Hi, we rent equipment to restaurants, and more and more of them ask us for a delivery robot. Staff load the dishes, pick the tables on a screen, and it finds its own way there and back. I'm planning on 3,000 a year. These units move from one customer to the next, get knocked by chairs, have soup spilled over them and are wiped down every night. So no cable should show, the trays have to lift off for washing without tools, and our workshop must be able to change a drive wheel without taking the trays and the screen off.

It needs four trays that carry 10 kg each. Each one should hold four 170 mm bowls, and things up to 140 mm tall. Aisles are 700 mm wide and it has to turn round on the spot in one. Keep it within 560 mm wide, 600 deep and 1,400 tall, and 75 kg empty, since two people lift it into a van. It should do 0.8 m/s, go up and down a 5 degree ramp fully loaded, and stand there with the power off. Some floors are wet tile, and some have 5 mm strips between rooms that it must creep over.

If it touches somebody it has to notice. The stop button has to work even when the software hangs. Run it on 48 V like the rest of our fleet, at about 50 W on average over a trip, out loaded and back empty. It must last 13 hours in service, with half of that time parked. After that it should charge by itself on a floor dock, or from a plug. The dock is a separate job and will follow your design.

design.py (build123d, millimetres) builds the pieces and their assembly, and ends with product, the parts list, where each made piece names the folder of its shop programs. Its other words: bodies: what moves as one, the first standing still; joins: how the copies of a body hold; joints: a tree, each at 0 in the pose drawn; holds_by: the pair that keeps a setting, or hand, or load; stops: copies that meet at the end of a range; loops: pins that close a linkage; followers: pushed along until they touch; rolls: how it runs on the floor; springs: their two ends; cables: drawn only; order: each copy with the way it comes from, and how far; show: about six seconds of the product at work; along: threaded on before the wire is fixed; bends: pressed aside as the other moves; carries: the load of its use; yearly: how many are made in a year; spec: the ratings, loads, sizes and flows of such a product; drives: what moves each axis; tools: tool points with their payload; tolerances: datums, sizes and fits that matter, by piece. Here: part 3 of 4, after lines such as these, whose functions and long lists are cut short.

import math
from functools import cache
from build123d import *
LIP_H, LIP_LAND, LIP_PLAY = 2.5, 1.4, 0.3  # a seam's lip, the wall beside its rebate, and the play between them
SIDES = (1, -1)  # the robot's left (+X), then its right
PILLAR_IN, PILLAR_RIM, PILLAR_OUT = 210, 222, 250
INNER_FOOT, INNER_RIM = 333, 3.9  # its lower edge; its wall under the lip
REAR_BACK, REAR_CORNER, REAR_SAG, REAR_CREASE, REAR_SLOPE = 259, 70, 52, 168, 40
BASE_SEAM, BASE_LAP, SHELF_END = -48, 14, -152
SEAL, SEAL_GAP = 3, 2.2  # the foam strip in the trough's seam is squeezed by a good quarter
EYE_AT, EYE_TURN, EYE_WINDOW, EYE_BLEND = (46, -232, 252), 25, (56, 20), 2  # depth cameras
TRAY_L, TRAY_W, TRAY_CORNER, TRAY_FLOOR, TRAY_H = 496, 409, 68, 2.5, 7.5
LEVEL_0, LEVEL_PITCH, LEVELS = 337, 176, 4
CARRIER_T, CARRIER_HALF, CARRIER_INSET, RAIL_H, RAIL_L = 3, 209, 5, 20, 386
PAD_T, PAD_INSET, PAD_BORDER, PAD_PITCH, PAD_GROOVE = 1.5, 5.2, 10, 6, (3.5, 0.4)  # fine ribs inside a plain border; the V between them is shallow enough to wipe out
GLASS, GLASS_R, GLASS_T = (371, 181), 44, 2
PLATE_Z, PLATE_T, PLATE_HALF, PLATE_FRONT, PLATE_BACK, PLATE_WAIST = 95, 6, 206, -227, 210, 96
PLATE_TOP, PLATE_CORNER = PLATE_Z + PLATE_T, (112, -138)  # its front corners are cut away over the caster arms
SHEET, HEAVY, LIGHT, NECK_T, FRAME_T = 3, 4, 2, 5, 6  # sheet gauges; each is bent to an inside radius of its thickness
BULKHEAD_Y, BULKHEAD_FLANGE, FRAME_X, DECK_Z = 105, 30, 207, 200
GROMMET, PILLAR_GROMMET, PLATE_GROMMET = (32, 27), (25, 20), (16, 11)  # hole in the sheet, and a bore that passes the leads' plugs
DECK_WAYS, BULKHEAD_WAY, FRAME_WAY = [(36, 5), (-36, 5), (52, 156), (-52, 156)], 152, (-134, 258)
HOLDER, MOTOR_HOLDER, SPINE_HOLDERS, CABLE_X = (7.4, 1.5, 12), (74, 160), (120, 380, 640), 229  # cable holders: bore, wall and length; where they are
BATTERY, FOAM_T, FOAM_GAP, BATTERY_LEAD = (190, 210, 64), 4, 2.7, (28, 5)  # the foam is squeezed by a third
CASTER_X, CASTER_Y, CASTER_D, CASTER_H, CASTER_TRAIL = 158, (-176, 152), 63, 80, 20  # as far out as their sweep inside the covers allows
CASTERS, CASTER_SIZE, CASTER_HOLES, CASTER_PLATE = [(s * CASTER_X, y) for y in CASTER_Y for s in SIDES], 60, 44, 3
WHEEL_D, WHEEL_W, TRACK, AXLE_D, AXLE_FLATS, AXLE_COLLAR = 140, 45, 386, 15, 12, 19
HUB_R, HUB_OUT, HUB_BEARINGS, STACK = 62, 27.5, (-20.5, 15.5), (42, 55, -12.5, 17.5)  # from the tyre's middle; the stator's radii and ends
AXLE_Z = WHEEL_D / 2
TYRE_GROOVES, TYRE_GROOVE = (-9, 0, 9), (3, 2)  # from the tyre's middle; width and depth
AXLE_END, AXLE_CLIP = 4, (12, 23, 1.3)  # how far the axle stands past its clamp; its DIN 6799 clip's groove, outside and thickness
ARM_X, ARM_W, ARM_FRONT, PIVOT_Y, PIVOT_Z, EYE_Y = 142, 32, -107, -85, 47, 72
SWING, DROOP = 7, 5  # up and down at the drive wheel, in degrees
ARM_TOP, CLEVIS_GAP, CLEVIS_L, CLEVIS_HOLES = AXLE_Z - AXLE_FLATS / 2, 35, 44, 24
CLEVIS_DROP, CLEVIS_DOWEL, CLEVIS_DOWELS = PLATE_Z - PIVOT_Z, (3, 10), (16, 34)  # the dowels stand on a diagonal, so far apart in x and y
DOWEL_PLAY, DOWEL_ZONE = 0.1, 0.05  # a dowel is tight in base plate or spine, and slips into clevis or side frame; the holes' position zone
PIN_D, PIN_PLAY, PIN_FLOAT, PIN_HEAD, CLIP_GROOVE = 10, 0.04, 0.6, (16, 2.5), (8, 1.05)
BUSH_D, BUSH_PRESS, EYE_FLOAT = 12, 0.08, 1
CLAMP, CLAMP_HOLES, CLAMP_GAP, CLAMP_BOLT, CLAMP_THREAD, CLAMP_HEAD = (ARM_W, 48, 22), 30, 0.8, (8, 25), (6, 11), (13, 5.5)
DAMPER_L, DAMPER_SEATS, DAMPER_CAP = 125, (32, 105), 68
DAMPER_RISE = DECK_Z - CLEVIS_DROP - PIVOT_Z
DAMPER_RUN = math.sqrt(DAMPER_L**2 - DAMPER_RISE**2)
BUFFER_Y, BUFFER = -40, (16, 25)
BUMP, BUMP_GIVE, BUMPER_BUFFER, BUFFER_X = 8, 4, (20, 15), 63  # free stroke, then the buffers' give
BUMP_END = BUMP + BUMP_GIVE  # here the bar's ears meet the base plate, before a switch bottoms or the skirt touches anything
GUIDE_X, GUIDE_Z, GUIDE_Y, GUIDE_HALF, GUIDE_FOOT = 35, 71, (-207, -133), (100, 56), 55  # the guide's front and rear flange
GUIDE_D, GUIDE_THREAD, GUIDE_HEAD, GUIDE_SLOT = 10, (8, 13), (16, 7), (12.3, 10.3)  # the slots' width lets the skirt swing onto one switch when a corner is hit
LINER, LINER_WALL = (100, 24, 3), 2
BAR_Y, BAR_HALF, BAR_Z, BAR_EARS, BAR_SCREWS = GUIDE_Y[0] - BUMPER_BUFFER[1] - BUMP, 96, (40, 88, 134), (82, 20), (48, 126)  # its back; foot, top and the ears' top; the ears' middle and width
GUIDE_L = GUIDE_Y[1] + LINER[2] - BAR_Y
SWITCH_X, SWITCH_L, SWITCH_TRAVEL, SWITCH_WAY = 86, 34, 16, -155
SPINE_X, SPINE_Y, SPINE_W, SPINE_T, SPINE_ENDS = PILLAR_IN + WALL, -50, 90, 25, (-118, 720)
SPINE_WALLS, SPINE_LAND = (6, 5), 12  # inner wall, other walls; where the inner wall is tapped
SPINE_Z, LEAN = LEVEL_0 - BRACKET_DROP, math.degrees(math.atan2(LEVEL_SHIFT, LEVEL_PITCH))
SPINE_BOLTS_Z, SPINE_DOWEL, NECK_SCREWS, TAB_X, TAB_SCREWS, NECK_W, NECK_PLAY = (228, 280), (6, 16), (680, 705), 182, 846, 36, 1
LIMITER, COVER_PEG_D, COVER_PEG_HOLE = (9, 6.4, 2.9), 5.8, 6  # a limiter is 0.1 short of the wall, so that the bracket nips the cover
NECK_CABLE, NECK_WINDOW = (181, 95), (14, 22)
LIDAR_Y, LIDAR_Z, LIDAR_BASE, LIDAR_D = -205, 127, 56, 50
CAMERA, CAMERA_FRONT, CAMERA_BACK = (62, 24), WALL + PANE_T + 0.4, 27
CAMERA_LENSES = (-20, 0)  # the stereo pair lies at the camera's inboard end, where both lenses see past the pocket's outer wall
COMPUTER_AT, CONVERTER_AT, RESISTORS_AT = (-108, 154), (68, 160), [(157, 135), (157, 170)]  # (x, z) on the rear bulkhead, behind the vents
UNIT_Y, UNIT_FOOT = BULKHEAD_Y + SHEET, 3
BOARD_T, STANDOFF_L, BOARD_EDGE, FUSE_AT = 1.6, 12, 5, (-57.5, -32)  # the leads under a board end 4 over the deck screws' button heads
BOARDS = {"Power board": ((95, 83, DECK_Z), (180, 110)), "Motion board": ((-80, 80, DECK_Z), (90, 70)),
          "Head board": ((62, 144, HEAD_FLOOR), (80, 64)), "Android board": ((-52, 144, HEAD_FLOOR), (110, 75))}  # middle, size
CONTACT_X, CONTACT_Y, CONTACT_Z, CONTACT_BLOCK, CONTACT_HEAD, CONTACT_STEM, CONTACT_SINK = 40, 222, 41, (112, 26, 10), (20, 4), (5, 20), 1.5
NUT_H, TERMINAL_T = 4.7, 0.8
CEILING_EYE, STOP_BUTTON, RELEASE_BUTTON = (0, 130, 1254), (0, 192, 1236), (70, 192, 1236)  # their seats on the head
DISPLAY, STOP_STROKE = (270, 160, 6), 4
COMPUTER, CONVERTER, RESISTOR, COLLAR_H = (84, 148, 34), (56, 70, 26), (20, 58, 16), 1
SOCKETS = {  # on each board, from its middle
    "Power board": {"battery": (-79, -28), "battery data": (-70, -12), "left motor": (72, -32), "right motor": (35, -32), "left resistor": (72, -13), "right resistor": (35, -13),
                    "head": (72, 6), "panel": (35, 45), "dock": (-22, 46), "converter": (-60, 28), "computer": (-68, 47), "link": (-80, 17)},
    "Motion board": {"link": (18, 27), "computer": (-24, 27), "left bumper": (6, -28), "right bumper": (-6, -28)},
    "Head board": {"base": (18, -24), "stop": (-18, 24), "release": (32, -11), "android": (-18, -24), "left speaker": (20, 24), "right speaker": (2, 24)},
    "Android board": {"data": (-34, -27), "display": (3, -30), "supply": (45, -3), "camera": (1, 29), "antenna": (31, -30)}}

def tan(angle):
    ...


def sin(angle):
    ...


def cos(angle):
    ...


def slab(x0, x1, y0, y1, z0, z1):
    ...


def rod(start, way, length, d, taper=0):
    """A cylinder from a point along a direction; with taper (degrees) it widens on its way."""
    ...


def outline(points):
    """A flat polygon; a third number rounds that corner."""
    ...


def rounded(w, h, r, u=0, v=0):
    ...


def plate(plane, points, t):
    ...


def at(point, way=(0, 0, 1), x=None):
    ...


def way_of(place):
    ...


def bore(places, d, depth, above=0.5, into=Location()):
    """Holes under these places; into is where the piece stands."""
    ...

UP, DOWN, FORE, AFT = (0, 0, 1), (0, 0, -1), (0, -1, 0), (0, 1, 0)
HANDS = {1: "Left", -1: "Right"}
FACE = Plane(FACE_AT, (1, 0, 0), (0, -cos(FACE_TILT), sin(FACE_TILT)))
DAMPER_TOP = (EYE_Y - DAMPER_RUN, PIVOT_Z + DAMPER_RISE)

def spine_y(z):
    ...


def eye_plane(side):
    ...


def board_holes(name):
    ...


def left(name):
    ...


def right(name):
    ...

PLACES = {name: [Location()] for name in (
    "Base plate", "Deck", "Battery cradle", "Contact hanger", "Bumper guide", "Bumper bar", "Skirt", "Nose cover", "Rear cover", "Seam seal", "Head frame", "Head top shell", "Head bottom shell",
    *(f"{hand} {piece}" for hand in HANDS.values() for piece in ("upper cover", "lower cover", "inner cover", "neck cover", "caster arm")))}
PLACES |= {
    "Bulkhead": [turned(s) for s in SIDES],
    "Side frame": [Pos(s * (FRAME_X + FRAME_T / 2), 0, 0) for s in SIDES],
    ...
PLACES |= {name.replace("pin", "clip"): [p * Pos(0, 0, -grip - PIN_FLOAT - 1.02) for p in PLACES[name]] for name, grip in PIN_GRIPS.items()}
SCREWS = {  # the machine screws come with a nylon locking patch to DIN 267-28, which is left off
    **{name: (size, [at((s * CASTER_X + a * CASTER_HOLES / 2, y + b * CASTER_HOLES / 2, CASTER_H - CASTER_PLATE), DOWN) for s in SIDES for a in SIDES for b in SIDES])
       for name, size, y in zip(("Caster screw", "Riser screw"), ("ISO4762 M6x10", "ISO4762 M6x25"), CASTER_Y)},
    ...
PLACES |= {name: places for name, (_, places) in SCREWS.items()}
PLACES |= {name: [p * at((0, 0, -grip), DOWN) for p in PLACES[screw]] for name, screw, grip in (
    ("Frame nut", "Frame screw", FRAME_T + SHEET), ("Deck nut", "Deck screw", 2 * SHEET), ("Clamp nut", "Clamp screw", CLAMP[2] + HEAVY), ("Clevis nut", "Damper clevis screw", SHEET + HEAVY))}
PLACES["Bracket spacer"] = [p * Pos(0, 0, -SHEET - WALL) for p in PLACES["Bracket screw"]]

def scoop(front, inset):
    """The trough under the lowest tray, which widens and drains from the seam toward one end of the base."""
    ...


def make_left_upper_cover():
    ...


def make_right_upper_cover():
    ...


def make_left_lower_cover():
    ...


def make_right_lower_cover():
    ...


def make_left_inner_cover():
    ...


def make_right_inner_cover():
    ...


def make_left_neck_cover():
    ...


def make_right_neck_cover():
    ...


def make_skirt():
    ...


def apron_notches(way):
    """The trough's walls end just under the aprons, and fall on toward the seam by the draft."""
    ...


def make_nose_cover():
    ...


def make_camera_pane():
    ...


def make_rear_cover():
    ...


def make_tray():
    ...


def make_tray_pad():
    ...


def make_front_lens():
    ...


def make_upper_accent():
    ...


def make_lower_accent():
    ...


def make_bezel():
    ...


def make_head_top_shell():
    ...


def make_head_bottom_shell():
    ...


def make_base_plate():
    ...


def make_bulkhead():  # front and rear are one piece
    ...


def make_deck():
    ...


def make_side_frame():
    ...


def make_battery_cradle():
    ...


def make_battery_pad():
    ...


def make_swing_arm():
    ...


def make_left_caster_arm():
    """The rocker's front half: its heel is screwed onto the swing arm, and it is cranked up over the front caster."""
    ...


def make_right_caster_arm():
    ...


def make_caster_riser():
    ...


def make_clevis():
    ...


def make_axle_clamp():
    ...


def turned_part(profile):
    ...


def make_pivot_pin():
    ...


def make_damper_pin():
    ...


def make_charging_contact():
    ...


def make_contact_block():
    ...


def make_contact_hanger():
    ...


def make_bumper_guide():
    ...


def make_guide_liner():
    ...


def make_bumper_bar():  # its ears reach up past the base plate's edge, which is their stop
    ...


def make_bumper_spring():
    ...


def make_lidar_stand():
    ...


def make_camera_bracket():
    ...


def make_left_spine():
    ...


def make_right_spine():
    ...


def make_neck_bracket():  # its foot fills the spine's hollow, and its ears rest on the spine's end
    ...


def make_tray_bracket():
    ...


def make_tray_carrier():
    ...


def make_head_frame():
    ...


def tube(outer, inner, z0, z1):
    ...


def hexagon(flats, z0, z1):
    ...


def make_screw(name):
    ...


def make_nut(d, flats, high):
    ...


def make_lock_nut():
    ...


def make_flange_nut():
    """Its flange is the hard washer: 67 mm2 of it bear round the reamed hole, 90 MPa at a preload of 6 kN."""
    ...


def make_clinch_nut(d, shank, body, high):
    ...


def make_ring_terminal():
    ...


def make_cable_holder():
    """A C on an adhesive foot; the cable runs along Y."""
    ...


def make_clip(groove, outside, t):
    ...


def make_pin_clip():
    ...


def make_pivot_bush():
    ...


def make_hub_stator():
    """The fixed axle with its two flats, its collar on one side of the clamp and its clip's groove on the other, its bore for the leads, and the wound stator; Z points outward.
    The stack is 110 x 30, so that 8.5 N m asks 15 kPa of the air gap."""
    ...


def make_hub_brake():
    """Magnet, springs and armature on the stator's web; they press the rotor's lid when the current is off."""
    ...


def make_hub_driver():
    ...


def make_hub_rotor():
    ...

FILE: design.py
def make_tyre():
    """Soft rubber; its grooves take up the water of a wet floor."""
    half, r, (w, depth) = WHEEL_W / 2, WHEEL_D / 2, TYRE_GROOVE
    grooves = [p for z in TYRE_GROOVES for p in ((r, z - w / 2), (r - depth, z - w / 2), (r - depth, z + w / 2), (r, z + w / 2))]
    return turned_part([(HUB_R, -half), (r, -half, 7), *grooves, (r, half, 7), (HUB_R, half)])


def damper_length(swing):
    y, z = PIVOT_Y + (EYE_Y - PIVOT_Y) * cos(swing), PIVOT_Z + (EYE_Y - PIVOT_Y) * sin(swing)
    return math.hypot(y - DAMPER_TOP[0], z - DAMPER_TOP[1])


def make_damper_cylinder():
    seat, width = DAMPER_SEATS[0], ARM_W - 2 * HEAVY - EYE_FLOAT
    with BuildPart() as part:
        add(turned_part([(0, 6), (6, 6), (9, 14), (9, seat - 4), (15.5, seat - 4), (15.5, seat), (11, seat), (11, seat + 3), (9, seat + 3), (9, DAMPER_CAP + 4), (4.03, DAMPER_CAP + 4), (4.03, DAMPER_CAP), (7, DAMPER_CAP), (7, 20), (0, 20)]))
        add(rod((-width / 2, 0, 0), (1, 0, 0), width, 17))
        bore([at((width, 0, 0), (1, 0, 0))], PIN_D + 0.03, 2 * width)
    return part.part


def make_damper_rod():
    piston, seat, width = DAMPER_CAP - damper_length(-DROOP) + DAMPER_L, DAMPER_SEATS[1], CLEVIS_GAP - EYE_FLOAT
    with BuildPart() as part:
        add(turned_part([(0, piston - 6), (6.97, piston - 6), (6.97, piston), (4, piston), (4, seat - 3), (11, seat - 3), (11, seat), (15.5, seat), (15.5, seat + 3), (6, seat + 6), (6, DAMPER_L - 6), (0, DAMPER_L - 6)]))
        add(rod((-width / 2, 0, DAMPER_L), (1, 0, 0), width, 17))
        bore([at((width, 0, DAMPER_L), (1, 0, 0))], PIN_D + 0.03, 2 * width)
    return part.part


def make_damper_spring():
    return tube(27, 22.6, 0, DAMPER_SEATS[1] - DAMPER_SEATS[0])


def make_buffer(d, h):
    return turned_part([(0, 6), (3, 6), (3, 0), (d / 2, 0), (d / 2, -h, 2), (0, -h)])


def make_caster_plate():
    with BuildPart() as part:
        add(plate(Plane.XY.offset(CASTER_H - CASTER_PLATE), rounded(CASTER_SIZE, CASTER_SIZE, 8), CASTER_PLATE))
        add(rod((0, 0, CASTER_H - 9), UP, 8, 46))
        add(turned_part([(0, CASTER_H - 10), (6.03, CASTER_H - 10), (6.03, CASTER_H - 4), (10, CASTER_H - 4), (10, CASTER_H), (0, CASTER_H)]), mode=Mode.SUBTRACT)
        bore([Pos(a * CASTER_HOLES / 2, b * CASTER_HOLES / 2, CASTER_H) for a in SIDES for b in SIDES], 6.6, 3)
    return part.part


def make_caster_fork():
    crown, axle = CASTER_H - 9.05, CASTER_D / 2
    with BuildPart() as part:
        add(turned_part([(0, crown - 6), (20, crown - 6), (22, crown - 3), (22, crown), (6, crown), (6, CASTER_H - 3.95), (9, CASTER_H - 3.95), (9, CASTER_H - 1), (0, CASTER_H - 1)]))
        leg = [(-14, crown - 4), (CASTER_TRAIL - 7, axle - 9, 6), (CASTER_TRAIL + 11, axle - 9, 8), (14, crown - 4)]
        add([plate(Plane.YZ.offset(x), leg, 2.5) for x in (13, -15.5)])
        add(rod((-17, CASTER_TRAIL, axle), (1, 0, 0), 34, 8))
    return part.part


def make_caster_wheel():
    with BuildPart() as part:
        with BuildSketch():
            add(outline([(-12.8, 4.03), (12.8, 4.03), (12.8, 9), (9, 11), (9, 21), (12, 23), (12, CASTER_D / 2, 5), (-12, CASTER_D / 2, 5), (-12, 23), (-9, 21), (-9, 11), (-12.8, 9)]))
        revolve(axis=Axis.X)
    return part.part


def make_battery():
    with BuildPart() as part:
        add(plate(Plane.XY, rounded(*BATTERY[:2], 6), BATTERY[2]))
        add(rod((*BATTERY_LEAD, BATTERY[2]), UP, 12, 18))
    return part.part


def make_lidar():
    with BuildPart() as part:
        add(plate(Plane.XY, rounded(LIDAR_BASE, LIDAR_BASE, 8), 23))
        add(turned_part([(0, 23), (LIDAR_D / 2, 23), (LIDAR_D / 2, 37), (LIDAR_D / 2 - 2, 38), (LIDAR_D / 2 - 3, 55, 3), (0, 55)]))
        bore(PLACES["Lidar screw"], 3, 10, into=PLACES["Lidar"][0])
    return part.part


def make_depth_camera():
    with BuildPart() as part:
        add(plate(Plane.XY.offset(-CAMERA_BACK), rounded(*CAMERA, 9), CAMERA_BACK - CAMERA_FRONT))
        bore([Pos(u, 0, -CAMERA_FRONT) for u in CAMERA_LENSES], 11, 1.6)
        bore([Pos(sum(CAMERA_LENSES) / 2, 0, -CAMERA_FRONT)], 6, 1.6)
        bore(left("Camera screw"), 3, 10, into=PLACES["Depth camera"][0])
    return part.part


def cased_unit(name, screws, size, fins):
    """A finned case on a foot plate with holes for its screws; its leads leave the plain end."""
    w, l, h = size
    holes = [PLACES[name][0].inverse() * p for p in PLACES[screws][:len(PLACES[screws]) // len(PLACES[name])]]
    with BuildPart() as part:
        add(plate(Plane.XY, rounded(w, 2 * holes[0].position.Y + 10, 3), UNIT_FOOT))
        add(slab(-w / 2, w / 2, -l / 2, l / 2, UNIT_FOOT, h))
        add([slab(x - 1.5, x + 1.5, -l, 0.2 * l, h - 4, h) for x in ((k - (fins - 1) / 2) * 6 for k in range(fins))], mode=Mode.SUBTRACT)
        bore(holes, 3.4, 4)
    return part.part


def make_navigation_computer():
    return cased_unit("Navigation computer", "Computer screw", COMPUTER, 12)


def make_converter():
    return cased_unit("Converter", "Converter screw", CONVERTER, 8)


def make_brake_resistor():
    return cased_unit("Brake resistor", "Resistor screw", RESISTOR, 2)


def bare_board(name):
    with BuildPart() as part:
        with BuildSketch():
            RectangleRounded(*BOARDS[name][1], 3)
            with Locations(*board_holes(name)):
                Circle(1.6, mode=Mode.SUBTRACT)
        extrude(amount=BOARD_T)
    return part.part


def make_power_board():
    with BuildPart() as part:
        add(bare_board("Power board"))
        bore([Pos(*FUSE_AT, BOARD_T)], 2.4, BOARD_T)  # for the fuse holder's peg
    return part.part


def make_motion_board():
    return bare_board("Motion board")


def make_head_board():
    return bare_board("Head board")


def make_android_board():
    with BuildPart() as part:
        add(bare_board("Android board"))
        add([slab(x, x + w, y, y + l, BOARD_T, BOARD_T + h) for x, y, w, l, h in ((-18, -14, 30, 28, 7), (-42, -34, 16, 14, 8), (-14, -34, 34, 7, 5), (40, -16, 10, 26, 7), (-8, 25, 18, 9, 6), (28, -33, 6, 6, 3))])
    return part.part


def make_grommet(hole, inner, t):
    """A flange on one side of the sheet, and a bead that snaps through to the other."""
    r, i = hole / 2, inner / 2
    return turned_part([(i, -t / 2 - 2), (r - 0.5, -t / 2 - 2), (r + 0.7, -t / 2), (r, -t / 2), (r, t / 2), (r + 3, t / 2), (r + 3, t / 2 + 2, 1), (i, t / 2 + 2)])


def shoulder_screw(d, length, thread, head, key):
    """ISO 7379, its head on z = 0; the shoulder is f9."""
    (m, tip), (across_head, high), r = thread, head, d / 2 - 0.01
    with BuildPart() as part:
        add(turned_part([(0, -length - tip), (m / 2 - 0.6, -length - tip), (m / 2, 0.6 - length - tip), (m / 2, -length), (r - 0.2, -length), (r, 0.2 - length), (r, 0),
                         (across_head / 2, 0), (across_head / 2, high - 0.4), (across_head / 2 - 0.4, high), (0, high)]))
        add(hexagon(key, 0.4 * high, high), mode=Mode.SUBTRACT)
    return part.part


def make_guide_bolt():
    return shoulder_screw(GUIDE_D, GUIDE_L, GUIDE_THREAD, GUIDE_HEAD, 5)


def make_clamp_screw():
    return shoulder_screw(*CLAMP_BOLT, CLAMP_THREAD, CLAMP_HEAD, 4)


def make_dowel(d, length):
    return turned_part([(0, 0), (0.4 * d, 0), (d / 2, 0.1 * d), (d / 2, length - 0.1 * d), (0.4 * d, length), (0, length)])


def make_bumper_switch():
    with BuildPart() as part:
        add(hexagon(11, 0, 3))
        add(rod((0, 0, 0), DOWN, SWITCH_L, 8))
        add(turned_part([(0, -6 - SWITCH_TRAVEL), (2.53, -6 - SWITCH_TRAVEL), (2.53, 1), (2.03, 1), (2.03, 3), (0, 3)]), mode=Mode.SUBTRACT)
    return part.part


def make_switch_plunger():
    tip = GUIDE_Y[0] - BAR_Y
    return turned_part([(0, -6), (2.5, -6), (2.5, 0), (2, 0), (2, tip, 0.8), (0, tip)])


def make_rocker_switch():
    with BuildPart() as part:
        add([slab(-10.5, 10.5, -7.5, 7.5, 0, 2), slab(-9.5, 9.5, -6.35, 6.35, -11, 0), slab(-3.9, 3.9, -2.4, 2.4, -17.1, -11)])
        add(plate(Plane.XZ.offset(-5), [(-8, 2), (8.3, 2), (8.3, 5.1), (-8, 3)], 10))
    return part.part


def make_switch_boot():
    """It is stretched over the rocker's bezel."""
    with BuildPart() as part:
        add(plate(Plane.XY, rounded(24, 18, 2), 6.5))
        fillet(part.edges().group_by(Axis.Z)[-1], 1.5)
        add(slab(-10.3, 10.3, -7.3, 7.3, 0, 5.3), mode=Mode.SUBTRACT)
    return part.part

def make_seam_seal():
    """It lies on the step under the nose's lap, from apron to apron."""
    step = BASE_SEAM - LIP_PLAY
    with BuildPart() as part:
        add(scoop(REAR_BACK, SEAL) & slab(-PILLAR_IN, PILLAR_IN, step, step + SEAL, 0, INNER_FOOT))
        add([scoop(REAR_BACK, 0), *apron_notches(1)], mode=Mode.SUBTRACT)
    return part.part


def make_socket_cap():
    """A plug on a strap, whose ring sits round the socket's flange."""
    with BuildPart() as part:
        add([turned_part([(0, -3), (2.8, -3), (2.8, 2), (6, 2), (6, 4.5, 1), (0, 4.5)]), tube(13, 10, 0, 1.2)])
        add(plate(Plane.XZ.offset(-2), [(6, 0), (12, 0, 2), (12, 4.4, 2), (4, 4.4), (4, 3.2), (10.8, 3.2), (10.8, 1.2), (6, 1.2)], 4))
    return part.part


def make_charge_socket():
    return turned_part([(0, -13), (3.25, -13), (3.25, -8), (4, -8), (4, 0), (5, 0), (5, 2), (2.8, 2), (2.8, -7), (0, -7)])


def make_dock_receiver():
    return turned_part([(0, -13), (4, -13), (4, 0), (5.5, 0), (5.5, 3, 2), (0, 3)])


def make_face_glass():
    with BuildPart() as part:
        add(plate(Plane.XY.offset(-GLASS_T), rounded(*GLASS, GLASS_R), GLASS_T))
    return part.part


def make_display():
    w, h, t = DISPLAY
    with BuildPart() as part:
        add(slab(-w / 2, w / 2, -h / 2, h / 2, -GLASS_T - t, -GLASS_T))
        add(slab(-90, 90, -5, 35, -GLASS_T - t - 6, -GLASS_T - t))
    return part.part


def make_antenna():
    with BuildPart() as part:
        add(slab(-6, 6, -22, 22, -1, 0))
    return part.part


def make_speaker():
    with BuildPart() as part:
        add(turned_part([(0, 0), (20, 0), (20, 12), (17.5, 12), (7, 9), (0, 10)]))
        bore(left("Speaker screw"), 3, 10, into=PLACES["Speaker"][0])
    return part.part


def make_ceiling_camera():
    return turned_part([(0, -32), (10, -32), (10, -14), (11, -14), (11, 0), (19, 0), (18, 2.5), (7, 2.5), (6, 1.5), (0, 3)])


def make_stop_button():
    return turned_part([(0, -42), (10, -42), (10, -14), (11, -14), (11, 0), (15, 0), (15, 9), (8.05, 10), (8.05, 4), (9.05, 4), (9.05, -STOP_STROKE), (0, -STOP_STROKE)])


def make_stop_knob():
    return turned_part([(0, 0), (9, 0), (9, 4), (8, 4), (8, 17), (20, 19), (20, 27, 4), (0, 30)])


def make_release_switch():
    """Its face lies below its bezel, so that nothing set down on it presses it."""
    return turned_part([(0, -30), (10, -30), (10, -14), (11, -14), (11, 0), (14, 0), (13, 3), (9.5, 3), (9.5, 2), (0, 2)])


def copies(name, piece):
    return [place * piece for place in PLACES[name]]


def screws(name):
    return copies(name, make_screw(SCREWS[name][0]))


if __name__ == "__main__":
    assembly = Compound(children=[
        *copies("Base plate", make_base_plate()),  # Base plate
        *copies("Bulkhead", make_bulkhead()),  # Bulkhead
        *copies("Frame nut", make_clinch_nut(6, 8.7, 11, 4)),  # Frame nut
        *copies("Deck nut", make_clinch_nut(5, 6.4, 8.7, 2)),  # Deck nut
        *copies("Deck", make_deck()),  # Deck
        *copies("Side frame", make_side_frame()),  # Side frame
        *copies("Battery cradle", make_battery_cradle()),  # Battery cradle
        *copies("Battery pad", make_battery_pad()),  # Battery pad
        *copies("Battery", make_battery()),  # Battery
        *copies("Caster plate", make_caster_plate()),  # Caster plate
        *copies("Caster fork", make_caster_fork()),  # Caster fork
        *copies("Caster wheel", make_caster_wheel()),  # Caster wheel
        *copies("Caster riser", make_caster_riser()),  # Caster riser
        *copies("Hub stator", make_hub_stator()),  # Hub stator
        *copies("Hub brake", make_hub_brake()),  # Hub brake
        *copies("Hub driver", make_hub_driver()),  # Hub driver
        *copies("Hub rotor", make_hub_rotor()),  # Hub rotor
        *copies("Tyre", make_tyre()),  # Tyre
        *copies("Hub bearing", tube(32, AXLE_D + 0.02, 0, 9)),  # Hub bearing
        *copies("Swing arm", make_swing_arm()),  # Swing arm
        *copies("Left caster arm", make_left_caster_arm()),  # Left caster arm
        *copies("Right caster arm", make_right_caster_arm()),  # Right caster arm
        *copies("Axle clamp", make_axle_clamp()),  # Axle clamp
        *copies("Axle clip", make_clip(*AXLE_CLIP)),  # Axle clip
        *copies("Clevis", make_clevis()),  # Clevis
        *copies("Clevis nut", make_lock_nut()),  # Clevis nut
        *copies("Clevis dowel", make_dowel(*CLEVIS_DOWEL)),  # Clevis dowel
        *copies("Clamp screw", make_clamp_screw()),  # Clamp screw
        *copies("Clamp nut", make_flange_nut()),  # Clamp nut
        *copies("Pivot bush", make_pivot_bush()),  # Pivot bush
        *copies("Pivot pin", make_pivot_pin()),  # Pivot pin
        *copies("Damper pin", make_damper_pin()),  # Damper pin
        *copies("Pivot clip", make_pin_clip()),  # Pivot clip
        *copies("Damper clip", make_pin_clip()),  # Damper clip
        *copies("Damper cylinder", make_damper_cylinder()),  # Damper cylinder
        *copies("Damper rod", make_damper_rod()),  # Damper rod
        *copies("Damper spring", make_damper_spring()),  # Damper spring
        *copies("Bump stop", make_buffer(*BUFFER)),  # Bump stop
        *copies("Skirt", make_skirt()),  # Skirt
        *copies("Bumper guide", make_bumper_guide()),  # Bumper guide
        *copies("Guide liner", make_guide_liner()),  # Guide liner
        *copies("Guide nut", make_nut(8, 13, 6.8)),  # Guide nut
        *copies("Guide bolt", make_guide_bolt()),  # Guide bolt
        *copies("Bumper bar", make_bumper_bar()),  # Bumper bar
        *copies("Bumper spring", make_bumper_spring()),  # Bumper spring
        *copies("Bumper buffer", make_buffer(*BUMPER_BUFFER)),  # Bumper buffer
        *copies("Bumper switch", make_bumper_switch()),  # Bumper switch
        *copies("Switch plunger", make_switch_plunger()),  # Switch plunger
        *copies("Switch nut", make_nut(8, 13, 4)),  # Switch nut
        *copies("Lidar", make_lidar()),  # Lidar
        *copies("Lidar stand", make_lidar_stand()),  # Lidar stand
        *copies("Depth camera", make_depth_camera()),  # Depth camera
        *copies("Camera bracket", make_camera_bracket()),  # Camera bracket
        *copies("Navigation computer", make_navigation_computer()),  # Navigation computer
        *copies("Converter", make_converter()),  # Converter
        *copies("Brake resistor", make_brake_resistor()),  # Brake resistor
        *copies("Power board", make_power_board()),  # Power board
        *copies("Motion board", make_motion_board()),  # Motion board
        *copies("Head board", make_head_board()),  # Head board
        *copies("Android board", make_android_board()),  # Android board
        *copies("Standoff", tube(4.2, 3, 0, STANDOFF_L)),  # Standoff
        *copies("Grommet", make_grommet(*GROMMET, SHEET)),  # Grommet
        *copies("Pillar grommet", make_grommet(*PILLAR_GROMMET, FRAME_T)),  # Pillar grommet
        *copies("Plate grommet", make_grommet(*PLATE_GROMMET, PLATE_T)),  # Plate grommet
        *copies("Cable holder", make_cable_holder()),  # Cable holder
        *copies("Contact hanger", make_contact_hanger()),  # Contact hanger
        *copies("Contact block", make_contact_block()),  # Contact block
        *copies("Charging contact", make_charging_contact()),  # Charging contact
        *copies("Contact nut", make_nut(5, 8, NUT_H)),  # Contact nut
        *copies("Ring terminal", make_ring_terminal()),  # Ring terminal
        *copies("Nose cover", make_nose_cover()),  # Nose cover
        *copies("Camera pane", make_camera_pane()),  # Camera pane
        *copies("Seam seal", make_seam_seal()),  # Seam seal
        *copies("Front lens", make_front_lens()),  # Front lens
        *copies("Rear cover", make_rear_cover()),  # Rear cover
        *copies("Power switch", make_rocker_switch()),  # Power switch
        *copies("Switch boot", make_switch_boot()),  # Switch boot
        *copies("Charge socket", make_charge_socket()),  # Charge socket
        *copies("Socket cap", make_socket_cap()),  # Socket cap
        *copies("Dock receiver", make_dock_receiver()),  # Dock receiver
        *copies("Socket nut", make_nut(8, 13, 4)),  # Socket nut
        *copies("Left spine", make_left_spine()),  # Left spine
        *copies("Left upper cover", make_left_upper_cover()),  # Left upper cover
        *copies("Left lower cover", make_left_lower_cover()),  # Left lower cover
        *copies("Left inner cover", make_left_inner_cover()),  # Left inner cover
        *copies("Left neck cover", make_left_neck_cover()),  # Left neck cover
        *copies("Right spine", make_right_spine()),  # Right spine
        *copies("Right upper cover", make_right_upper_cover()),  # Right upper cover
        *copies("Right lower cover", make_right_lower_cover()),  # Right lower cover
        *copies("Right inner cover", make_right_inner_cover()),  # Right inner cover
        *copies("Right neck cover", make_right_neck_cover()),  # Right neck cover
        *copies("Upper accent", make_upper_accent()),  # Upper accent
        *copies("Lower accent", make_lower_accent()),  # Lower accent
        *copies("Spine dowel", make_dowel(*SPINE_DOWEL)),  # Spine dowel
        *copies("Neck bracket", make_neck_bracket()),  # Neck bracket
        *copies("Tray bracket", make_tray_bracket()),  # Tray bracket
        *copies("Bracket spacer", tube(*LIMITER[:2], 0, LIMITER[2])),  # Bracket spacer
        *copies("Tray carrier", make_tray_carrier()),  # Tray carrier
        *copies("Tray", make_tray()),  # Tray
        *copies("Tray pad", make_tray_pad()),  # Tray pad
        *copies("Head frame", make_head_frame()),  # Head frame
        *copies("Head bottom shell", make_head_bottom_shell()),  # Head bottom shell
        *copies("Head top shell", make_head_top_shell()),  # Head top shell
        *copies("Bezel", make_bezel()),  # Bezel
        *copies("Face glass", make_face_glass()),  # Face glass
        *copies("Display", make_display()),  # Display
        *copies("Antenna", make_antenna()),  # Antenna
        *copies("Speaker", make_speaker()),  # Speaker
        *copies("Ceiling camera", make_ceiling_camera()),  # Ceiling camera
        *copies("Stop button", make_stop_button()),  # Stop button
        *copies("Stop knob", make_stop_knob()),  # Stop knob
        *copies("Release switch", make_release_switch()),  # Release switch
        *copies("Panel nut", make_nut(22, 27, 4)),  # Panel nut
        *screws("Caster screw"),  # Caster screw
        *screws("Riser screw"),  # Riser screw
        *screws("Arm screw"),  # Arm screw
        *screws("Cradle screw"),  # Cradle screw
        *screws("Clevis screw"),  # Clevis screw
        *screws("Damper clevis screw"),  # Damper clevis screw
        *screws("Bulkhead screw"),  # Bulkhead screw
        *screws("Deck screw"),  # Deck screw
        *screws("Frame screw"),  # Frame screw
        *screws("Spine bolt"),  # Spine bolt
        *screws("Neck screw"),  # Neck screw
        *screws("Tab screw"),  # Tab screw
        *screws("Bracket screw"),  # Bracket screw
        *screws("Tray screw"),  # Tray screw
        *screws("Guide screw"),  # Guide screw
        *screws("Liner screw"),  # Liner screw
        *screws("Skirt screw"),  # Skirt screw
        *screws("Lidar screw"),  # Lidar screw
        *screws("Stand screw"),  # Stand screw
        *screws("Camera screw"),  # Camera screw
        *screws("Camera foot screw"),  # Camera foot screw
        *screws("Computer screw"),  # Computer screw
        *screws("Converter screw"),  # Converter screw
        *screws("Resistor screw"),  # Resistor screw
        *screws("Board screw"),  # Board screw
        *screws("Hanger screw"),  # Hanger screw
        *screws("Block screw"),  # Block screw
        *screws("Nose screw"),  # Nose screw
        *screws("Rear screw"),  # Rear screw
        *screws("Cover screw"),  # Cover screw
        *screws("Side screw"),  # Side screw
        *screws("Hidden screw"),  # Hidden screw
        *screws("Bezel screw"),  # Bezel screw
        *screws("Speaker screw"),  # Speaker screw
        *screws("Floor screw"),  # Floor screw
        *screws("Shell screw"),  # Shell screw
    ])


def every(*names):
    """All copies of these pieces."""
    return [f"{name}-{k + 1}" for name in names for k in range(len(PLACES[name]))]


def half(side, *names):
    """The copies of these pieces on one side."""
    return [copy for name in names for copy in (every(name)[:len(PLACES[name]) // 2] if side > 0 else every(name)[len(PLACES[name]) // 2:])]


def in_base(name):
    return [copy for copy, place in zip(every(name), PLACES[name]) if place.position.Z < LEVEL_0]


def in_head(name):
    return every(name)[len(in_base(name)):]


def put(names, way, travel=60):
    return {"put": names, "from": list(way), "travel": travel}


def place_of(copy):
    name, _, k = copy.rpartition("-")
    return PLACES[name][int(k) - 1]


def drive_in(names, travel=30):
    """A step for each direction that these screws, pins or nuts come from."""
    ways = {}
    for copy in names:
        ways.setdefault(tuple(round(c, 4) for c in way_of(place_of(copy))), []).append(copy)
    return [put(some, way, travel) for way, some in ways.items()]


def group(name, steps, way, travel):
    return [{"group": name, "steps": steps}, put(["@" + name], way, travel)]


def made(names, material, finish):
    return {name: {"folder": name.lower().replace(" ", "_"), "material": material, "finish": finish} for name in names}


def bought(what, finish, material, grams, **more):
    return {"bought": what, "finish": finish, "material": material, "grams": grams, **more}


def thread(male, d, pitch, start, end):
    return {"male": male, "d": d, "pitch": pitch, "from": list(start), "to": list(end)}


def tapped_for(name, screws):
    """The M3 holes of a bought unit."""
    local = [PLACES[name][0].inverse() * p for p in (PLACES[screws] if len(PLACES[name]) == 1 else left(screws))]
    return [thread(False, 3, 0.5, (p * Pos(0, 0, -SHEET)).position, (p * Pos(0, 0, -10)).position) for p in local]


def dowel_holes(name, dowels, depth, d):
    """The reamed holes of a piece that these dowels pass, so far along them, are held in position."""
    spots = [(PLACES[name][0].inverse() * p * Pos(d / 2, 0, depth)).position for p in dowels]
    return {"features": [{"at": [round(c, 2) for c in spot], "size": "H7", "position": DOWEL_ZONE} for spot in spots]}


def lead(d, corners, finish="black rubber", bodies=()):
    """A cable along straight runs, bent to a little over three diameters; bodies: those that its first points are fast to."""
    corners = [Vector(c) for c in corners]
    ways = [(b - a).normalized() for a, b in zip(corners, corners[1:])]
    points = [(corners[0], ways[0])]
    for corner, a, b in zip(corners[1:], ways, ways[1:]):
        back = (3 * d + 1) * tan(a.get_angle(b) / 2)
        points += [(corner - a * back, a), (corner + b * back, b)]
    points.append((corners[-1], ways[-1]))
    points = [p for k, p in enumerate(points) if not k or (p[0] - points[k - 1][0]).length > 0.5]
    return {"d": d, "finish": finish, "through": [[bodies[k] if k < len(bodies) else "chassis", [round(c, 2) for c in p], [round(c, 3) for c in w]] for k, (p, w) in enumerate(points)]}


def socket(board, name, over):
    """The last two corners of a cable that comes down from a height into a socket."""
    (x, y, z), (u, v) = BOARDS[board][0], SOCKETS[board][name]
    return [(x + u, y + v, over), (x + u, y + v, z + STANDOFF_L + BOARD_T + 4)]


def rise(way, angle, start, end, radius=9):
    """A run straight up through one of the deck's grommets."""
    return [(DECK_WAYS[way][0] + radius * cos(angle), DECK_WAYS[way][1] + radius * sin(angle), z) for z in (start, end)]


def from_computer(way, u, v, z, end):
    """From the computer straight back, and up through the rear grommet over it."""
    x, y = DECK_WAYS[way][0] + u, DECK_WAYS[way][1] + v
    return [(x, UNIT_Y + COMPUTER[2], z), (x, y, z), (x, y, end)]


def motor_lead(s):
    """From the axle's bore in a free loop to a holder on the rear bulkhead, then up through the deck."""
    y, z, x = BULKHEAD_Y - HOLDER[1] - HOLDER[0] / 2, MOTOR_HOLDER[1], s * (DECK_WAYS[0][0] + 7)
    return [(s * (ARM_X - CLAMP[0] / 2 - AXLE_END / 2), 0, AXLE_Z), (s * 102, 0, AXLE_Z), (s * 102, y, z), (x, y, z), (x, DECK_WAYS[0][1], z), (x, DECK_WAYS[0][1], 247)]


def panel_lead(k, name, depth):
    """From the rear panel through a service loop, up past the deck's edge and into the panel's plug, which is reached with the cover drawn off."""
    (x, y, z), nest, across_deck = PLACES[name][0].position, 5 * (k % 2), 108 + 5 * k
    (u, v, top), end = socket(POWER, "panel", 237)
    return [(x, y - depth, z), (x, 214 + nest, z), (-118 - nest, 214 + nest, z), (-118 - nest, 194 - nest, z + 22), (across_deck, 194 - nest, z + 22), (across_deck, 194 - nest, top),
            *((u + 4 * k - 4, v, height) for height in (top, end[2]))]


def head_loop(seat, length, level, reach, back):
    """From a part in the head's top shell down into a service loop, so that it is plugged in with the shell lifted."""
    x, y, z = seat
    return [(x, y, z - length), (x, y, level), (reach, y, level), (reach, y + back, level)]


def pillar_run(s):
    """From the deck through a side frame, up along the spine and through the neck into the head."""
    ahead = (SPINE_W / 2 + HOLDER[1] + HOLDER[0] / 2) / cos(LEAN)
    return [(s * 165, *FRAME_WAY), (s * 231, *FRAME_WAY), *((s * CABLE_X, spine_y(z) - ahead, z) for z in (340, 1034)), *((s * NECK_CABLE[0], NECK_CABLE[1], z) for z in (1080, 1158))]


def suspension(s):
    """The rocker tilts until its drive wheel and its caster both stand on the floor; the coil-over damps it."""
    hand = HANDS[s].lower()
    pivot, top = [s * ARM_X, PIVOT_Y, PIVOT_Z], [s * ARM_X, *DAMPER_TOP]
    return [{"name": f"{hand} swing", "type": "hinge", "on": "chassis", "moves": f"{hand} arm", "at": pivot, "axis": [1, 0, 0], "range": [-DROOP, SWING], "holds_by": "load"},  # the floor holds it at both ends
            {"name": f"{hand} wheel", "type": "hinge", "on": f"{hand} arm", "moves": f"{hand} wheel", "at": [s * TRACK / 2, 0, AXLE_Z], "axis": [1, 0, 0]},
            {"name": f"{hand} damper eye", "type": "hinge", "on": "chassis", "moves": f"{hand} damper rod", "at": top, "axis": [1, 0, 0]},
            {"name": f"{hand} damper stroke", "type": "slide", "on": f"{hand} damper rod", "moves": f"{hand} damper", "at": top, "axis": [0, -DAMPER_RUN / DAMPER_L, DAMPER_RISE / DAMPER_L]}]


def bulkhead_nuts(way):
    """Those of the rear (1) or front (-1) bulkhead."""
    return [nut for nut in every("Frame nut", "Deck nut") if place_of(nut).position.Y * way > 0]


def pin_in(pin, travel):
    """A pin, then its clip from the side."""
    clip = pin.replace("pin", "clip")
    return [*drive_in([pin], travel), put([clip], way_of(place_of(clip) * Rot(0, -90, 0)), 20)]


def caster(k):
    return [f"Caster {part}-{k + 1}" for part in ("plate", "fork", "wheel")]


def suspension_steps(s):
    """Rocker, caster, wheel and damper go in from below as one unit, and come out again by their two pins."""
    return group(f"{HANDS[s]} suspension", [
        {"put": half(s, "Swing arm")}, *drive_in(half(s, "Pivot bush"), 10), put([f"{HANDS[s]} caster arm-1"], UP, 20), *drive_in(half(s, "Arm screw"), 45),
        put(caster(SIDES.index(s)), DOWN, 30), *drive_in(half(s, "Caster screw"), 12),
        put(half(s, "Hub stator", "Hub brake", "Hub driver", "Hub rotor", "Hub bearing", "Tyre"), (s, 0, 0), 90), put(half(s, "Axle clamp"), UP, 30), *drive_in(half(s, "Clamp screw", "Clamp nut"), 45), put(half(s, "Axle clip"), UP, 25),
        put(half(s, "Damper cylinder", "Damper rod", "Damper spring"), way_of(PLACES["Damper rod"][0]), 130), *pin_in(*half(s, "Damper pin"), 45)], DOWN, 200) + [
        step for pin in half(s, "Pivot pin") for step in pin_in(pin, 60)]


def pillar_steps(s):
    """Dowels clock the spine on its side frame, and tenons the frame on the base plate. The inner cover goes on by its pegs, with its spacers already in it."""
    hand, out, inside = HANDS[s], (s, 0, 0), (-s, 0, 0)
    brackets = [step for k, bracket in enumerate(half(s, "Tray bracket")) for step in (put([bracket], inside, 30), *drive_in(half(s, "Bracket screw")[2 * k:2 * k + 2], 60))]
    return [*group(f"{hand} pillar", [{"put": [f"{hand} spine-1"]}, *drive_in(half(s, "Spine dowel"), 20), put(half(s, "Side frame"), inside, 30), *drive_in(half(s, "Spine bolt")), put(half(s, "Pillar grommet"), inside, 15),
                                      put(half(s, "Neck bracket"), ALONG_SPINE, 70), *drive_in(half(s, "Neck screw")), *drive_in(half(s, "Cable holder")[1:], 15)], out, 80), *drive_in(half(s, "Frame screw")),
            *group(f"{hand} lining", [{"put": [f"{hand} inner cover-1"]}, *drive_in(half(s, "Bracket spacer"), 10)], inside, 80), *brackets, put([f"{hand} neck cover-1"], ALONG_SPINE, 110)]


def side_steps(s):
    hand, out = HANDS[s], (s, 0, 0)
    return [put([f"{hand} lower cover-1"], out), *drive_in(half(s, "Side screw", "Hidden screw")), put([f"{hand} upper cover-1"], out), *drive_in(half(s, "Cover screw")), put(half(s, "Upper accent", "Lower accent"), out, 10)]


ALONG_SPINE, NORMAL = (0, sin(LEAN), cos(LEAN)), tuple(FACE.z_dir)
DARK, WHITE, BLACK = "#3b3b40 plastic", "#f1f1f3 plastic", "#1d1d20 paint"
HUB = "hub servo motor 5.5 inch, 48 V 5.5 A, 8.5 N m, with soft grooved rubber tyre, driver, magnetic encoder and spring-applied brake 5 N m, 4 W to lift and 1 W held"
DAMPER = "coil-over damper 125 mm, spring 1.5 N/mm, 88 free"  # 22 N fitted, which shifts a little load from the caster to the tyre
CASTER = "swivel plate caster 63 mm, 80 high, polyurethane, 60 kg"
CASTER_ON = [f"{hand.lower()} arm" for hand in HANDS.values()] + ["chassis"] * len(SIDES)
SWITCH = "long-travel plunger switch M8, 16 mm stroke, normally closed, 24 V 0.1 A"
JACK = "sealed DC jack 5.5 x 2.1, M8, 60 V 5 A, with tethered rubber cap"
STOP = "latching emergency stop switch 22 mm, two normally closed contacts, 60 V 2 A"
POWER, MOTION, HEAD, ANDROID = BOARDS

product = {
    "name": "Restaurant delivery robot",
    "yearly": 3000,
    "pieces": {
        **made([f"{hand} {piece} cover" for hand in HANDS.values() for piece in ("upper", "lower")], "PC-ABS", WHITE),
        **made([f"{hand} {piece} cover" for hand in HANDS.values() for piece in ("inner", "neck")] + ["Skirt", "Nose cover", "Rear cover", "Tray", "Bezel", "Head top shell", "Head bottom shell"], "PC-ABS", DARK),
        **made(["Upper accent", "Lower accent"], "PC", "#2a7de1 plastic"), **made(["Front lens"], "acrylic", "#d8322a plastic"), **made(["Camera pane"], "PC", "dark grey clear"),
        **made(["Tray pad"], "silicone", "#333336 rubber"), **made(["Battery pad"], "foam", "black foam"),
        **made(["Base plate", "Bulkhead", "Deck", "Side frame"], "mild steel S235", BLACK), **made(["Battery cradle", "Lidar stand", "Camera bracket", "Contact hanger"], "steel DC01", BLACK),
        **made(["Swing arm", "Left caster arm", "Right caster arm", "Clevis", "Neck bracket", "Bumper guide", "Bumper bar"], "mild steel S235", "zinc steel"), **made(["Tray bracket"], "steel DC01", "#3b3b40 paint"),
        **made(["Tray carrier"], "aluminium 5052-H32", "#3b3b40 paint"), **made(["Head frame"], "aluminium 5052-H32", "aluminium"),
        **made(["Left spine", "Right spine", "Caster riser"], "aluminium 6063-T6", "aluminium"), **made(["Axle clamp"], "aluminium 6061-T6", "aluminium"),
        **made(["Pivot pin", "Damper pin"], "stainless steel 304", "stainless steel"), **made(["Charging contact"], "brass C360", "nickel"), **made(["Contact block", "Guide liner"], "acetal (POM)", "black plastic"),
        **made(["Bumper spring"], "stainless steel 304", "stainless steel"), **made([POWER, MOTION, HEAD], "FR4", "green plastic"),
        "Hub stator": bought(HUB, "steel", "steel", 1250), "Hub brake": bought(HUB, "blackened steel", "steel", 400), "Hub driver": bought(HUB, "green plastic", "FR4", 50),
        "Hub rotor": bought(HUB, "aluminium", "aluminium", 1300), "Hub bearing": bought(HUB, "steel", "steel", 30), "Tyre": bought(HUB, "black rubber", "rubber", 180),
        "Damper cylinder": bought(DAMPER, "black paint", "steel", 110), "Damper rod": bought(DAMPER, "chrome", "steel", 85), "Damper spring": bought(DAMPER, "red paint", "spring steel", 24),
        "Caster plate": bought(CASTER, "zinc steel", "steel", 140), "Caster fork": bought(CASTER, "zinc steel", "steel", 140), "Caster wheel": bought(CASTER, "dark grey plastic", "polyurethane", 90),
        "Bump stop": bought("rubber buffer 16 x 25 with M6 stud", "black rubber", "rubber", 10, threads=[thread(True, 6, 1, (0, 0, 0), (0, 0, 6))]),
        "Bumper buffer": bought("rubber buffer 20 x 15 with M6 stud", "black rubber", "rubber", 11, threads=[thread(True, 6, 1, (0, 0, 0), (0, 0, 6))]),
        "Pivot bush": bought("flanged polymer plain bearing 10 x 12 x 6", "grey plastic", "PA6", 1),
        "Pivot clip": {"bought": "DIN6799 8"}, "Damper clip": {"bought": "DIN6799 8"}, "Axle clip": {"bought": "DIN6799 12"}, "Frame nut": {"bought": "CLINCH M6"}, "Deck nut": {"bought": "CLINCH M5"}, "Guide nut": {"bought": "ISO4032 M8"},
        "Clevis nut": {"bought": "ISO7040 M6"}, "Switch nut": {"bought": "ISO4035 M8x1"}, "Clevis dowel": {"bought": "ISO2338 3x10"}, "Spine dowel": {"bought": "ISO2338 6x16"},
        "Clamp nut": bought("prevailing-torque flange nut DIN 6927 M6, class 10", "zinc steel", "steel", 4, threads=[thread(False, 6, 1, (0, 0, 0), (0, 0, 7))]),
        "Seam seal": bought("self-adhesive closed-cell EPDM foam sealing strip 3 x 3", "black foam", "foam", 1),
        "Bracket spacer": bought("knurled compression limiter 9 x 6.4 x 2.9", "zinc steel", "steel", 0.7), "Ring terminal": bought("crimp ring terminal M5", "nickel", "copper", 1),
        "Cable holder": bought("self-adhesive cable holder 7 mm", "black plastic", "PA6", 1),
        "Standoff": {"bought": "STANDOFF M3x12"}, "Contact nut": {"bought": "ISO4032 M5"}, "Socket nut": {"bought": "ISO4035 M8x1"},
        "Guide bolt": bought("shoulder screw ISO 7379 10 x 100, M8", "blackened steel", "steel", 76, threads=[thread(True, 8, 1.25, (0, 0, -GUIDE_L), (0, 0, -GUIDE_L - GUIDE_THREAD[1]))]),
        "Clamp screw": bought("shoulder screw ISO 7379 8 x 25, M6", "blackened steel", "steel", 17, threads=[thread(True, 6, 1, (0, 0, -CLAMP_BOLT[1]), (0, 0, -CLAMP_BOLT[1] - CLAMP_THREAD[1]))]),
        "Bumper switch": bought(SWITCH, "nickel", "brass", 12, threads=[thread(True, 8, 1, (0, 0, 0), (0, 0, -SWITCH_L))]), "Switch plunger": bought(SWITCH, "steel", "steel", 3),
        "Battery": bought("lithium battery pack 13S 48 V 15 Ah, 40 A for 10 s, with protection board on CAN, thermistor, power plug and data plug", "blue plastic", "plastic", 4900),
        "Lidar": bought("2D lidar sensor 20 m, 5 V 2 W", "black plastic", "plastic", 190, threads=tapped_for("Lidar", "Lidar screw")),
        "Depth camera": bought("infrared stereo depth camera, 90 degrees, baseline 20 mm, USB 5 V 2 W", "#101014 plastic", "plastic", 60, threads=tapped_for("Depth camera", "Camera screw")),
        "Navigation computer": bought("fanless ARM embedded computer 12 V 7 W", "black paint", "aluminium", 850),
        "Converter": bought("DC-DC converter 48 V to 12 V 60 W, potted", "aluminium", "aluminium", 210),
        "Brake resistor": bought("aluminium-clad braking resistor 10 ohm 50 W", "gold anodised aluminium", "aluminium", 45),
        ANDROID: bought("Android single-board computer 12 V 6 W with Wi-Fi", "green plastic", "FR4", 75),
        "Grommet": bought("cable grommet 32 x 27", "black rubber", "rubber", 3), "Pillar grommet": bought("cable grommet 25 x 20", "black rubber", "rubber", 3), "Plate grommet": bought("cable grommet 16 x 11", "black rubber", "rubber", 2),
        "Power switch": {"bought": "SWITCH rocker"}, "Switch boot": bought("silicone splash boot for a rocker bezel of 21 x 15", "black rubber", "silicone", 1),
        "Charge socket": bought(JACK, "nickel", "brass", 4, threads=[thread(True, 8, 1, (0, 0, 0), (0, 0, -8))]), "Socket cap": bought(JACK, "black rubber", "rubber", 1),
        "Dock receiver": bought("sealed infrared beacon sensor 3.3 V 5 mA, M8 barrel", "#1a0d10 plastic", "plastic", 3, threads=[thread(True, 8, 1, (0, 0, 0), (0, 0, -13))]),
        "Face glass": bought("toughened cover glass 371 x 181 x 2, black border", "#0a0a0c plastic", "glass", 330),
        "Display": bought("11.6 inch 1080p touch display 12 V 5 W", "black plastic", "glass", 380),
        "Antenna": bought("self-adhesive Wi-Fi antenna 2.4 GHz", "black plastic", "plastic", 2),
        "Speaker": bought("boxed speaker 40 mm, 8 ohm 2 W", "black plastic", "plastic", 28, threads=tapped_for("Speaker", "Speaker screw")),
        "Ceiling camera": bought("120 degree infrared camera, USB 5 V 1 W, M22 barrel", "#1a0d10 plastic", "plastic", 30, threads=[thread(True, 22, 1.5, (0, 0, 0), (0, 0, -14))]),
        "Stop button": bought(STOP, "black plastic", "plastic", 30, threads=[thread(True, 22, 1.5, (0, 0, 0), (0, 0, -14))]), "Stop knob": bought(STOP, "red plastic", "plastic", 15),
        "Release switch": bought("sealed momentary push button 22 mm, spring return, one normally open contact, 60 V 2 A", "black plastic", "plastic", 18, threads=[thread(True, 22, 1.5, (0, 0, 0), (0, 0, -14))]),
        "Panel nut": bought("panel nut M22 x 1.5", "black plastic", "PA6", 2, threads=[thread(False, 22, 1.5, (0, 0, 0), (0, 0, 4))]),
        **{name: {"bought": size} for name, (size, _) in SCREWS.items()}},
    "bodies": {
        "chassis": every("Base plate"), "stop knob": every("Stop knob"), "bumper": every("Skirt", "Bumper bar", "Guide bolt", "Guide nut", "Skirt screw"),
        **{f"{hand.lower()} arm": [*half(s, "Swing arm", "Pivot bush", "Axle clamp", "Axle clip", "Clamp screw", "Clamp nut", "Hub stator", "Hub brake", "Hub driver", "Damper pin", "Damper clip", "Arm screw", "Caster screw"),
                                   f"{hand} caster arm-1", caster(SIDES.index(s))[0]] for s, hand in HANDS.items()},
        **{f"{hand.lower()} {body}": half(s, *names) for s, hand in HANDS.items() for body, names in (
            ("wheel", ("Hub rotor", "Hub bearing", "Tyre")), ("damper", ("Damper cylinder", "Damper spring")), ("damper rod", ("Damper rod",)), ("plunger", ("Switch plunger",)))},
        **{f"caster {part} {k + 1}": [f"Caster {part}-{k + 1}"] for k in range(len(CASTERS)) for part in ("fork", "wheel")}},
    "joins": [
        *([bush, arm, "press"] for s in SIDES for bush in half(s, "Pivot bush") for arm in half(s, "Swing arm")),
        *([nut, bulkhead, "press"] for s, bulkhead in zip(SIDES, every("Bulkhead")) for nut in bulkhead_nuts(s)),
        *([dowel, "Base plate-1", "press"] for dowel in every("Clevis dowel")),
        *([copy, f"{hand} {piece}-1", "press"] for s, hand in HANDS.items() for name, piece in (("Spine dowel", "spine"), ("Bracket spacer", "inner cover")) for copy in half(s, name)),
        *([standoff, sheet, "press"] for where, sheet in ((in_base, "Deck-1"), (in_head, "Head frame-1")) for standoff in where("Standoff")),
        *([grommet, sheet, "snap"] for grommet, sheet in zip(every("Grommet", "Pillar grommet", "Plate grommet"), ["Deck-1"] * len(DECK_WAYS) + every("Bulkhead", "Side frame") + ["Base plate-1"] * len(SIDES))),
        ["Power switch-1", "Rear cover-1", "snap"], ["Switch boot-1", "Power switch-1", "press"],
        *([tray, carrier, "rests"] for tray, carrier in zip(every("Tray"), every("Tray carrier"))), *([pad, tray, "rests"] for pad, tray in zip(every("Tray pad"), every("Tray"))),
        *([holder, base, "glue"] for s, hand in HANDS.items() for holder, base in zip(half(s, "Cable holder"), ["Bulkhead-1"] + [f"{hand} spine-1"] * len(SPINE_HOLDERS))),
        ["Battery pad-1", "Battery cradle-1", "glue"], ["Battery pad-2", "Battery-1", "glue"],
        *([copy, "Nose cover-1", "glue"] for copy in every("Front lens", "Camera pane", "Seam seal")),
        *([film, f"{hand} lower cover-1", "glue"] for s, hand in HANDS.items() for film in half(s, "Upper accent", "Lower accent")),
        ["Face glass-1", "Bezel-1", "glue"], ["Display-1", "Face glass-1", "glue"], ["Antenna-1", "Bezel-1", "glue"]],
    "joints": [
        *suspension(1), *suspension(-1),
        *({"name": f"caster swivel {k + 1}", "type": "hinge", "on": CASTER_ON[k], "moves": f"caster fork {k + 1}", "at": [x, y, CASTER_H - 6], "axis": [0, 0, 1]} for k, (x, y) in enumerate(CASTERS)),
        *({"name": f"caster wheel {k + 1}", "type": "hinge", "on": f"caster fork {k + 1}", "moves": f"caster wheel {k + 1}", "at": [x, y + CASTER_TRAIL, CASTER_D / 2], "axis": [1, 0, 0]} for k, (x, y) in enumerate(CASTERS)),
        {"name": "stop", "type": "slide", "on": "chassis", "moves": "stop knob", "at": list(STOP_BUTTON), "axis": [0, 0, -1], "range": [0, STOP_STROKE], "holds_by": every("Stop button", "Stop knob")},
        {"name": "bumper", "type": "slide", "on": "chassis", "moves": "bumper", "at": [GUIDE_X, GUIDE_Y[0], GUIDE_Z], "axis": [0, 1, 0], "range": [0, BUMP_END]},
        *({"name": f"{hand.lower()} plunger", "type": "slide", "on": "chassis", "moves": f"{hand.lower()} plunger", "at": [s * SWITCH_X, GUIDE_Y[0], GUIDE_Z], "axis": [0, 1, 0], "range": [0, SWITCH_TRAVEL]} for s, hand in HANDS.items())],
    "loops": [{"between": [f"{hand.lower()} damper", f"{hand.lower()} arm"], "at": [s * ARM_X, EYE_Y, PIVOT_Z], "axis": [1, 0, 0]} for s, hand in HANDS.items()],
    "followers": [{"joint": f"{hand.lower()} plunger", "between": [*half(s, "Switch plunger"), "Bumper bar-1"], "toward": -1} for s, hand in HANDS.items()],
    "stops": [*({"joint": f"{hand.lower()} swing", "at": at_angle, "between": half(s, *pair)} for s, hand in HANDS.items() for at_angle, pair in ((SWING, ("Swing arm", "Bump stop")), (-DROOP, ("Damper rod", "Damper cylinder")))),
              {"joint": "bumper", "at": 0, "between": ["Guide bolt-1", "Guide liner-2"]}, {"joint": "bumper", "at": BUMP_END, "between": ["Bumper bar-1", "Base plate-1"]}],
    "bends": [[buffer, "Bumper bar-1"] for buffer in every("Bumper buffer")],

    "springs": [
        *({"copy": half(s, "Damper spring")[0], "from": [f"{hand.lower()} damper", list(p.position)], "to": [f"{hand.lower()} damper rod", list((p * Pos(0, 0, DAMPER_SEATS[1] - DAMPER_SEATS[0])).position)]}
          for (s, hand), p in zip(HANDS.items(), PLACES["Damper spring"])),
        *({"copy": half(s, "Bumper spring")[0], "from": ["bumper", [s * GUIDE_X, BAR_Y, GUIDE_Z]], "to": ["chassis", [s * GUIDE_X, GUIDE_Y[0] - LINER[2], GUIDE_Z]]} for s in SIDES)],
    "drives": [{"joint": f"{hand.lower()} wheel", "by": half(s, "Hub stator", "Hub rotor"), "rated": 8.5, "peak": 25.5, "speed": 655, "brake": True} for s, hand in HANDS.items()],
    "tools": [{"on": f"Tray pad-{k + 1}", "at": [0, 0, LEVEL_0 + k * LEVEL_PITCH + CARRIER_T + TRAY_FLOOR + PAD_T], "payload_kg": 10} for k in range(LEVELS)],
    "carries": [{"on": [pad], "newtons": 98} for pad in every("Tray pad")],
    "tolerances": {
        "Clevis": dowel_holes("Clevis", left("Clevis dowel"), PLATE_T + HEAVY / 2, CLEVIS_DOWEL[0] + DOWEL_PLAY),
        "Side frame": dowel_holes("Side frame", left("Spine dowel"), SPINE_DOWEL[1] - FRAME_T / 2, SPINE_DOWEL[0] + DOWEL_PLAY),
        **{f"{hand} spine": dowel_holes(f"{hand} spine", dowels("Spine dowel"), SPINE_LAND / 2, SPINE_DOWEL[0]) for hand, dowels in zip(HANDS.values(), (left, right))}},
    "rolls": {"along": [0, -1, 0], "wheels": [["left wheel", "Tyre-1"], ["right wheel", "Tyre-2"], *([f"caster wheel {k + 1}", f"Caster wheel-{k + 1}"] for k in range(len(CASTERS)))]},
    # 48 V: battery (15 Ah, 40 A for seconds) > 40 A fuse > two DC relays in series, the second bridged by a precharge resistor > a 15 A fuse for each hub motor's own driver
    #   (5.5 A rated, 16.5 A for seconds). A motor's cable also carries CAN, the run line, the brake's supply and the pair to its braking resistor; its encoder is inside it.
    # 48 V switched, 1.5 A: power switch > converter, and the stop button's two contacts. Contact A feeds the first relay's coil and the drivers' 24 V run line, contact B the
    #   second relay's coil and the brakes' output (0.2 A). With the button down the drivers stop and the brakes fall at once, and both relays drop 0.6 s later, with no software.
    #   The release button beside it is fed through contact B too: for as long as a hand holds it, it lifts the brakes for pushing and locks the relays out.
    #   So the brakes are on whenever the power is off or the stop button is down, whatever the release button does.
    # 54.6 V, 3 A: dock contacts and charge socket, each sensed, and each through diodes and a 5 A fuse to the battery. A charger in the socket locks the relays out.
    #   The battery's data lead gives charge and current over CAN, and its thermistor.
    # 12 V, 5 A: converter > 4 A fuse > navigation computer (lidar and depth cameras on its 5 V USB), motion board, head board (5 V amplifier, two speakers) and Android board
    #   (display, ceiling camera, antenna). Power and the two buttons' cores climb the left pillar, Ethernet the right.
    # 3.3 V, on the motion board: controller with crystal, inertial unit, CAN, dock receiver, and an input for each bumper switch, so that the robot can back off.
    #   A separate watchdog chip there opens the run line and the brakes' output over the link to the power board, once the computer has been silent for 0.2 s.
    # Energy: 648 Wh of the pack's 720 are used. Parked, with relays and brakes off, 25 W of electronics draw 28 W: 23 h. Driving adds 2.8 W of relay coils, 2 W of brakes held at half
    #   voltage, 2 W in the drivers and 12 W (empty) to 20 W (loaded) at the wheels: the rated 50 W. Driving for half of the time, loaded on the way out, it draws 39 W: 16 h, and 13 h once the pack has lost a fifth.
    "cables": [
        lead(7, [(*BATTERY_LEAD, PLATE_TOP + 3), (*BATTERY_LEAD, 261), *socket(POWER, "battery", 261)], "red rubber"),
        lead(3, [*((BATTERY_LEAD[0] + 4, BATTERY_LEAD[1] + 5, z) for z in (PLATE_TOP + 3, 232)), *socket(POWER, "battery data", 232)], "grey rubber"),
        *(lead(7, [*motor_lead(s), *socket(POWER, f"{hand.lower()} motor", 247)], bodies=[f"{hand.lower()} arm"] * 2) for s, hand in HANDS.items()),
        lead(6, [(CONVERTER_AT[0] + 26, UNIT_Y + CONVERTER[2], 150), (CONVERTER_AT[0] + 26, 158, 150), *rise(2, 200, 150, 251, 8), *socket(POWER, "converter", 251)]),
        *(lead(3, [(x + 22, UNIT_Y + RESISTOR[2], z), (x + 22, 152, z), *rise(2, 330 + 40 * k, 176 + 8 * k, 240, 10), *socket(POWER, f"{hand} resistor", 240)], "brown rubber")
          for k, ((x, z), hand) in enumerate(zip(RESISTORS_AT, ("right", "left")))),
        lead(4, [*from_computer(3, 9, 0, 178, 233), *socket(POWER, "computer", 233)], "red rubber"),
        lead(4, [*from_computer(3, -9, 0, 178, 233), *socket(MOTION, "computer", 233)], "grey rubber"),
        lead(5, socket(POWER, "link", 246)[::-1] + socket(MOTION, "link", 246), "grey rubber"),
        lead(4, [(0, LIDAR_Y + LIDAR_BASE / 2, 140), (0, -155, 140), (0, -130, 158), (0, 125, 158), (-20, 172, 128), (-48, 172, 128), (-48, UNIT_Y + COMPUTER[2], 128)]),
        *(lead(4, [*from_computer(3, 2 + 2 * s, 4 + 4 * s, 164 - 14 * s, 261 + 2 * s), (s * 10, -140, EYE_AT[2]), *((eye_plane(s) * Pos(s * 25, 0, -CAMERA_BACK - z)).position for z in (30, 0))]) for s in SIDES),
        *(lead(3, [(s * SWITCH_X, GUIDE_Y[0] + SWITCH_L, GUIDE_Z), *((s * SWITCH_X, SWITCH_WAY, z) for z in (GUIDE_Z, 138)), (s * 7, -135, 148), (s * 7, -80, 148), *rise(1, 65 - 20 * s, 148, 234 + 3 * s),
                   *socket(MOTION, f"{hand.lower()} bumper", 234 + 3 * s)], "yellow rubber") for s, hand in HANDS.items()),
        *(lead(3, [*((s * (CONTACT_X + x), CONTACT_Y, CONTACT_Z + NUT_H + 2.2) for x in (17, 32)), (s * (CONTACT_X + 32), CONTACT_Y, 108), *rise(2, 75 - 25 * s, 120, 250 + 2 * s, 10), *socket(POWER, "dock", 250 + 2 * s)], finish)
          for s, finish in ((1, "red rubber"), (-1, "black rubber"))),
        *(lead(3, panel_lead(k, name, depth), finish) for k, (name, depth, finish) in enumerate(
            (("Power switch", 17, "black rubber"), ("Dock receiver", 13, "grey rubber"), ("Charge socket", 13, "red rubber")))),
        lead(6, [*socket(POWER, "head", FRAME_WAY[1])[::-1], *pillar_run(1), *socket(HEAD, "base", 1158)]),
        lead(5, [*from_computer(3, -4, 8, 150, 244), *pillar_run(-1), *socket(ANDROID, "data", 1158)], "blue rubber"),
        lead(4, socket(HEAD, "android", 1150)[::-1] + socket(ANDROID, "supply", 1150)),
        lead(3, [*head_loop(STOP_BUTTON, 42, 1168, -110, -32), *socket(HEAD, "stop", 1168)], "yellow rubber"),
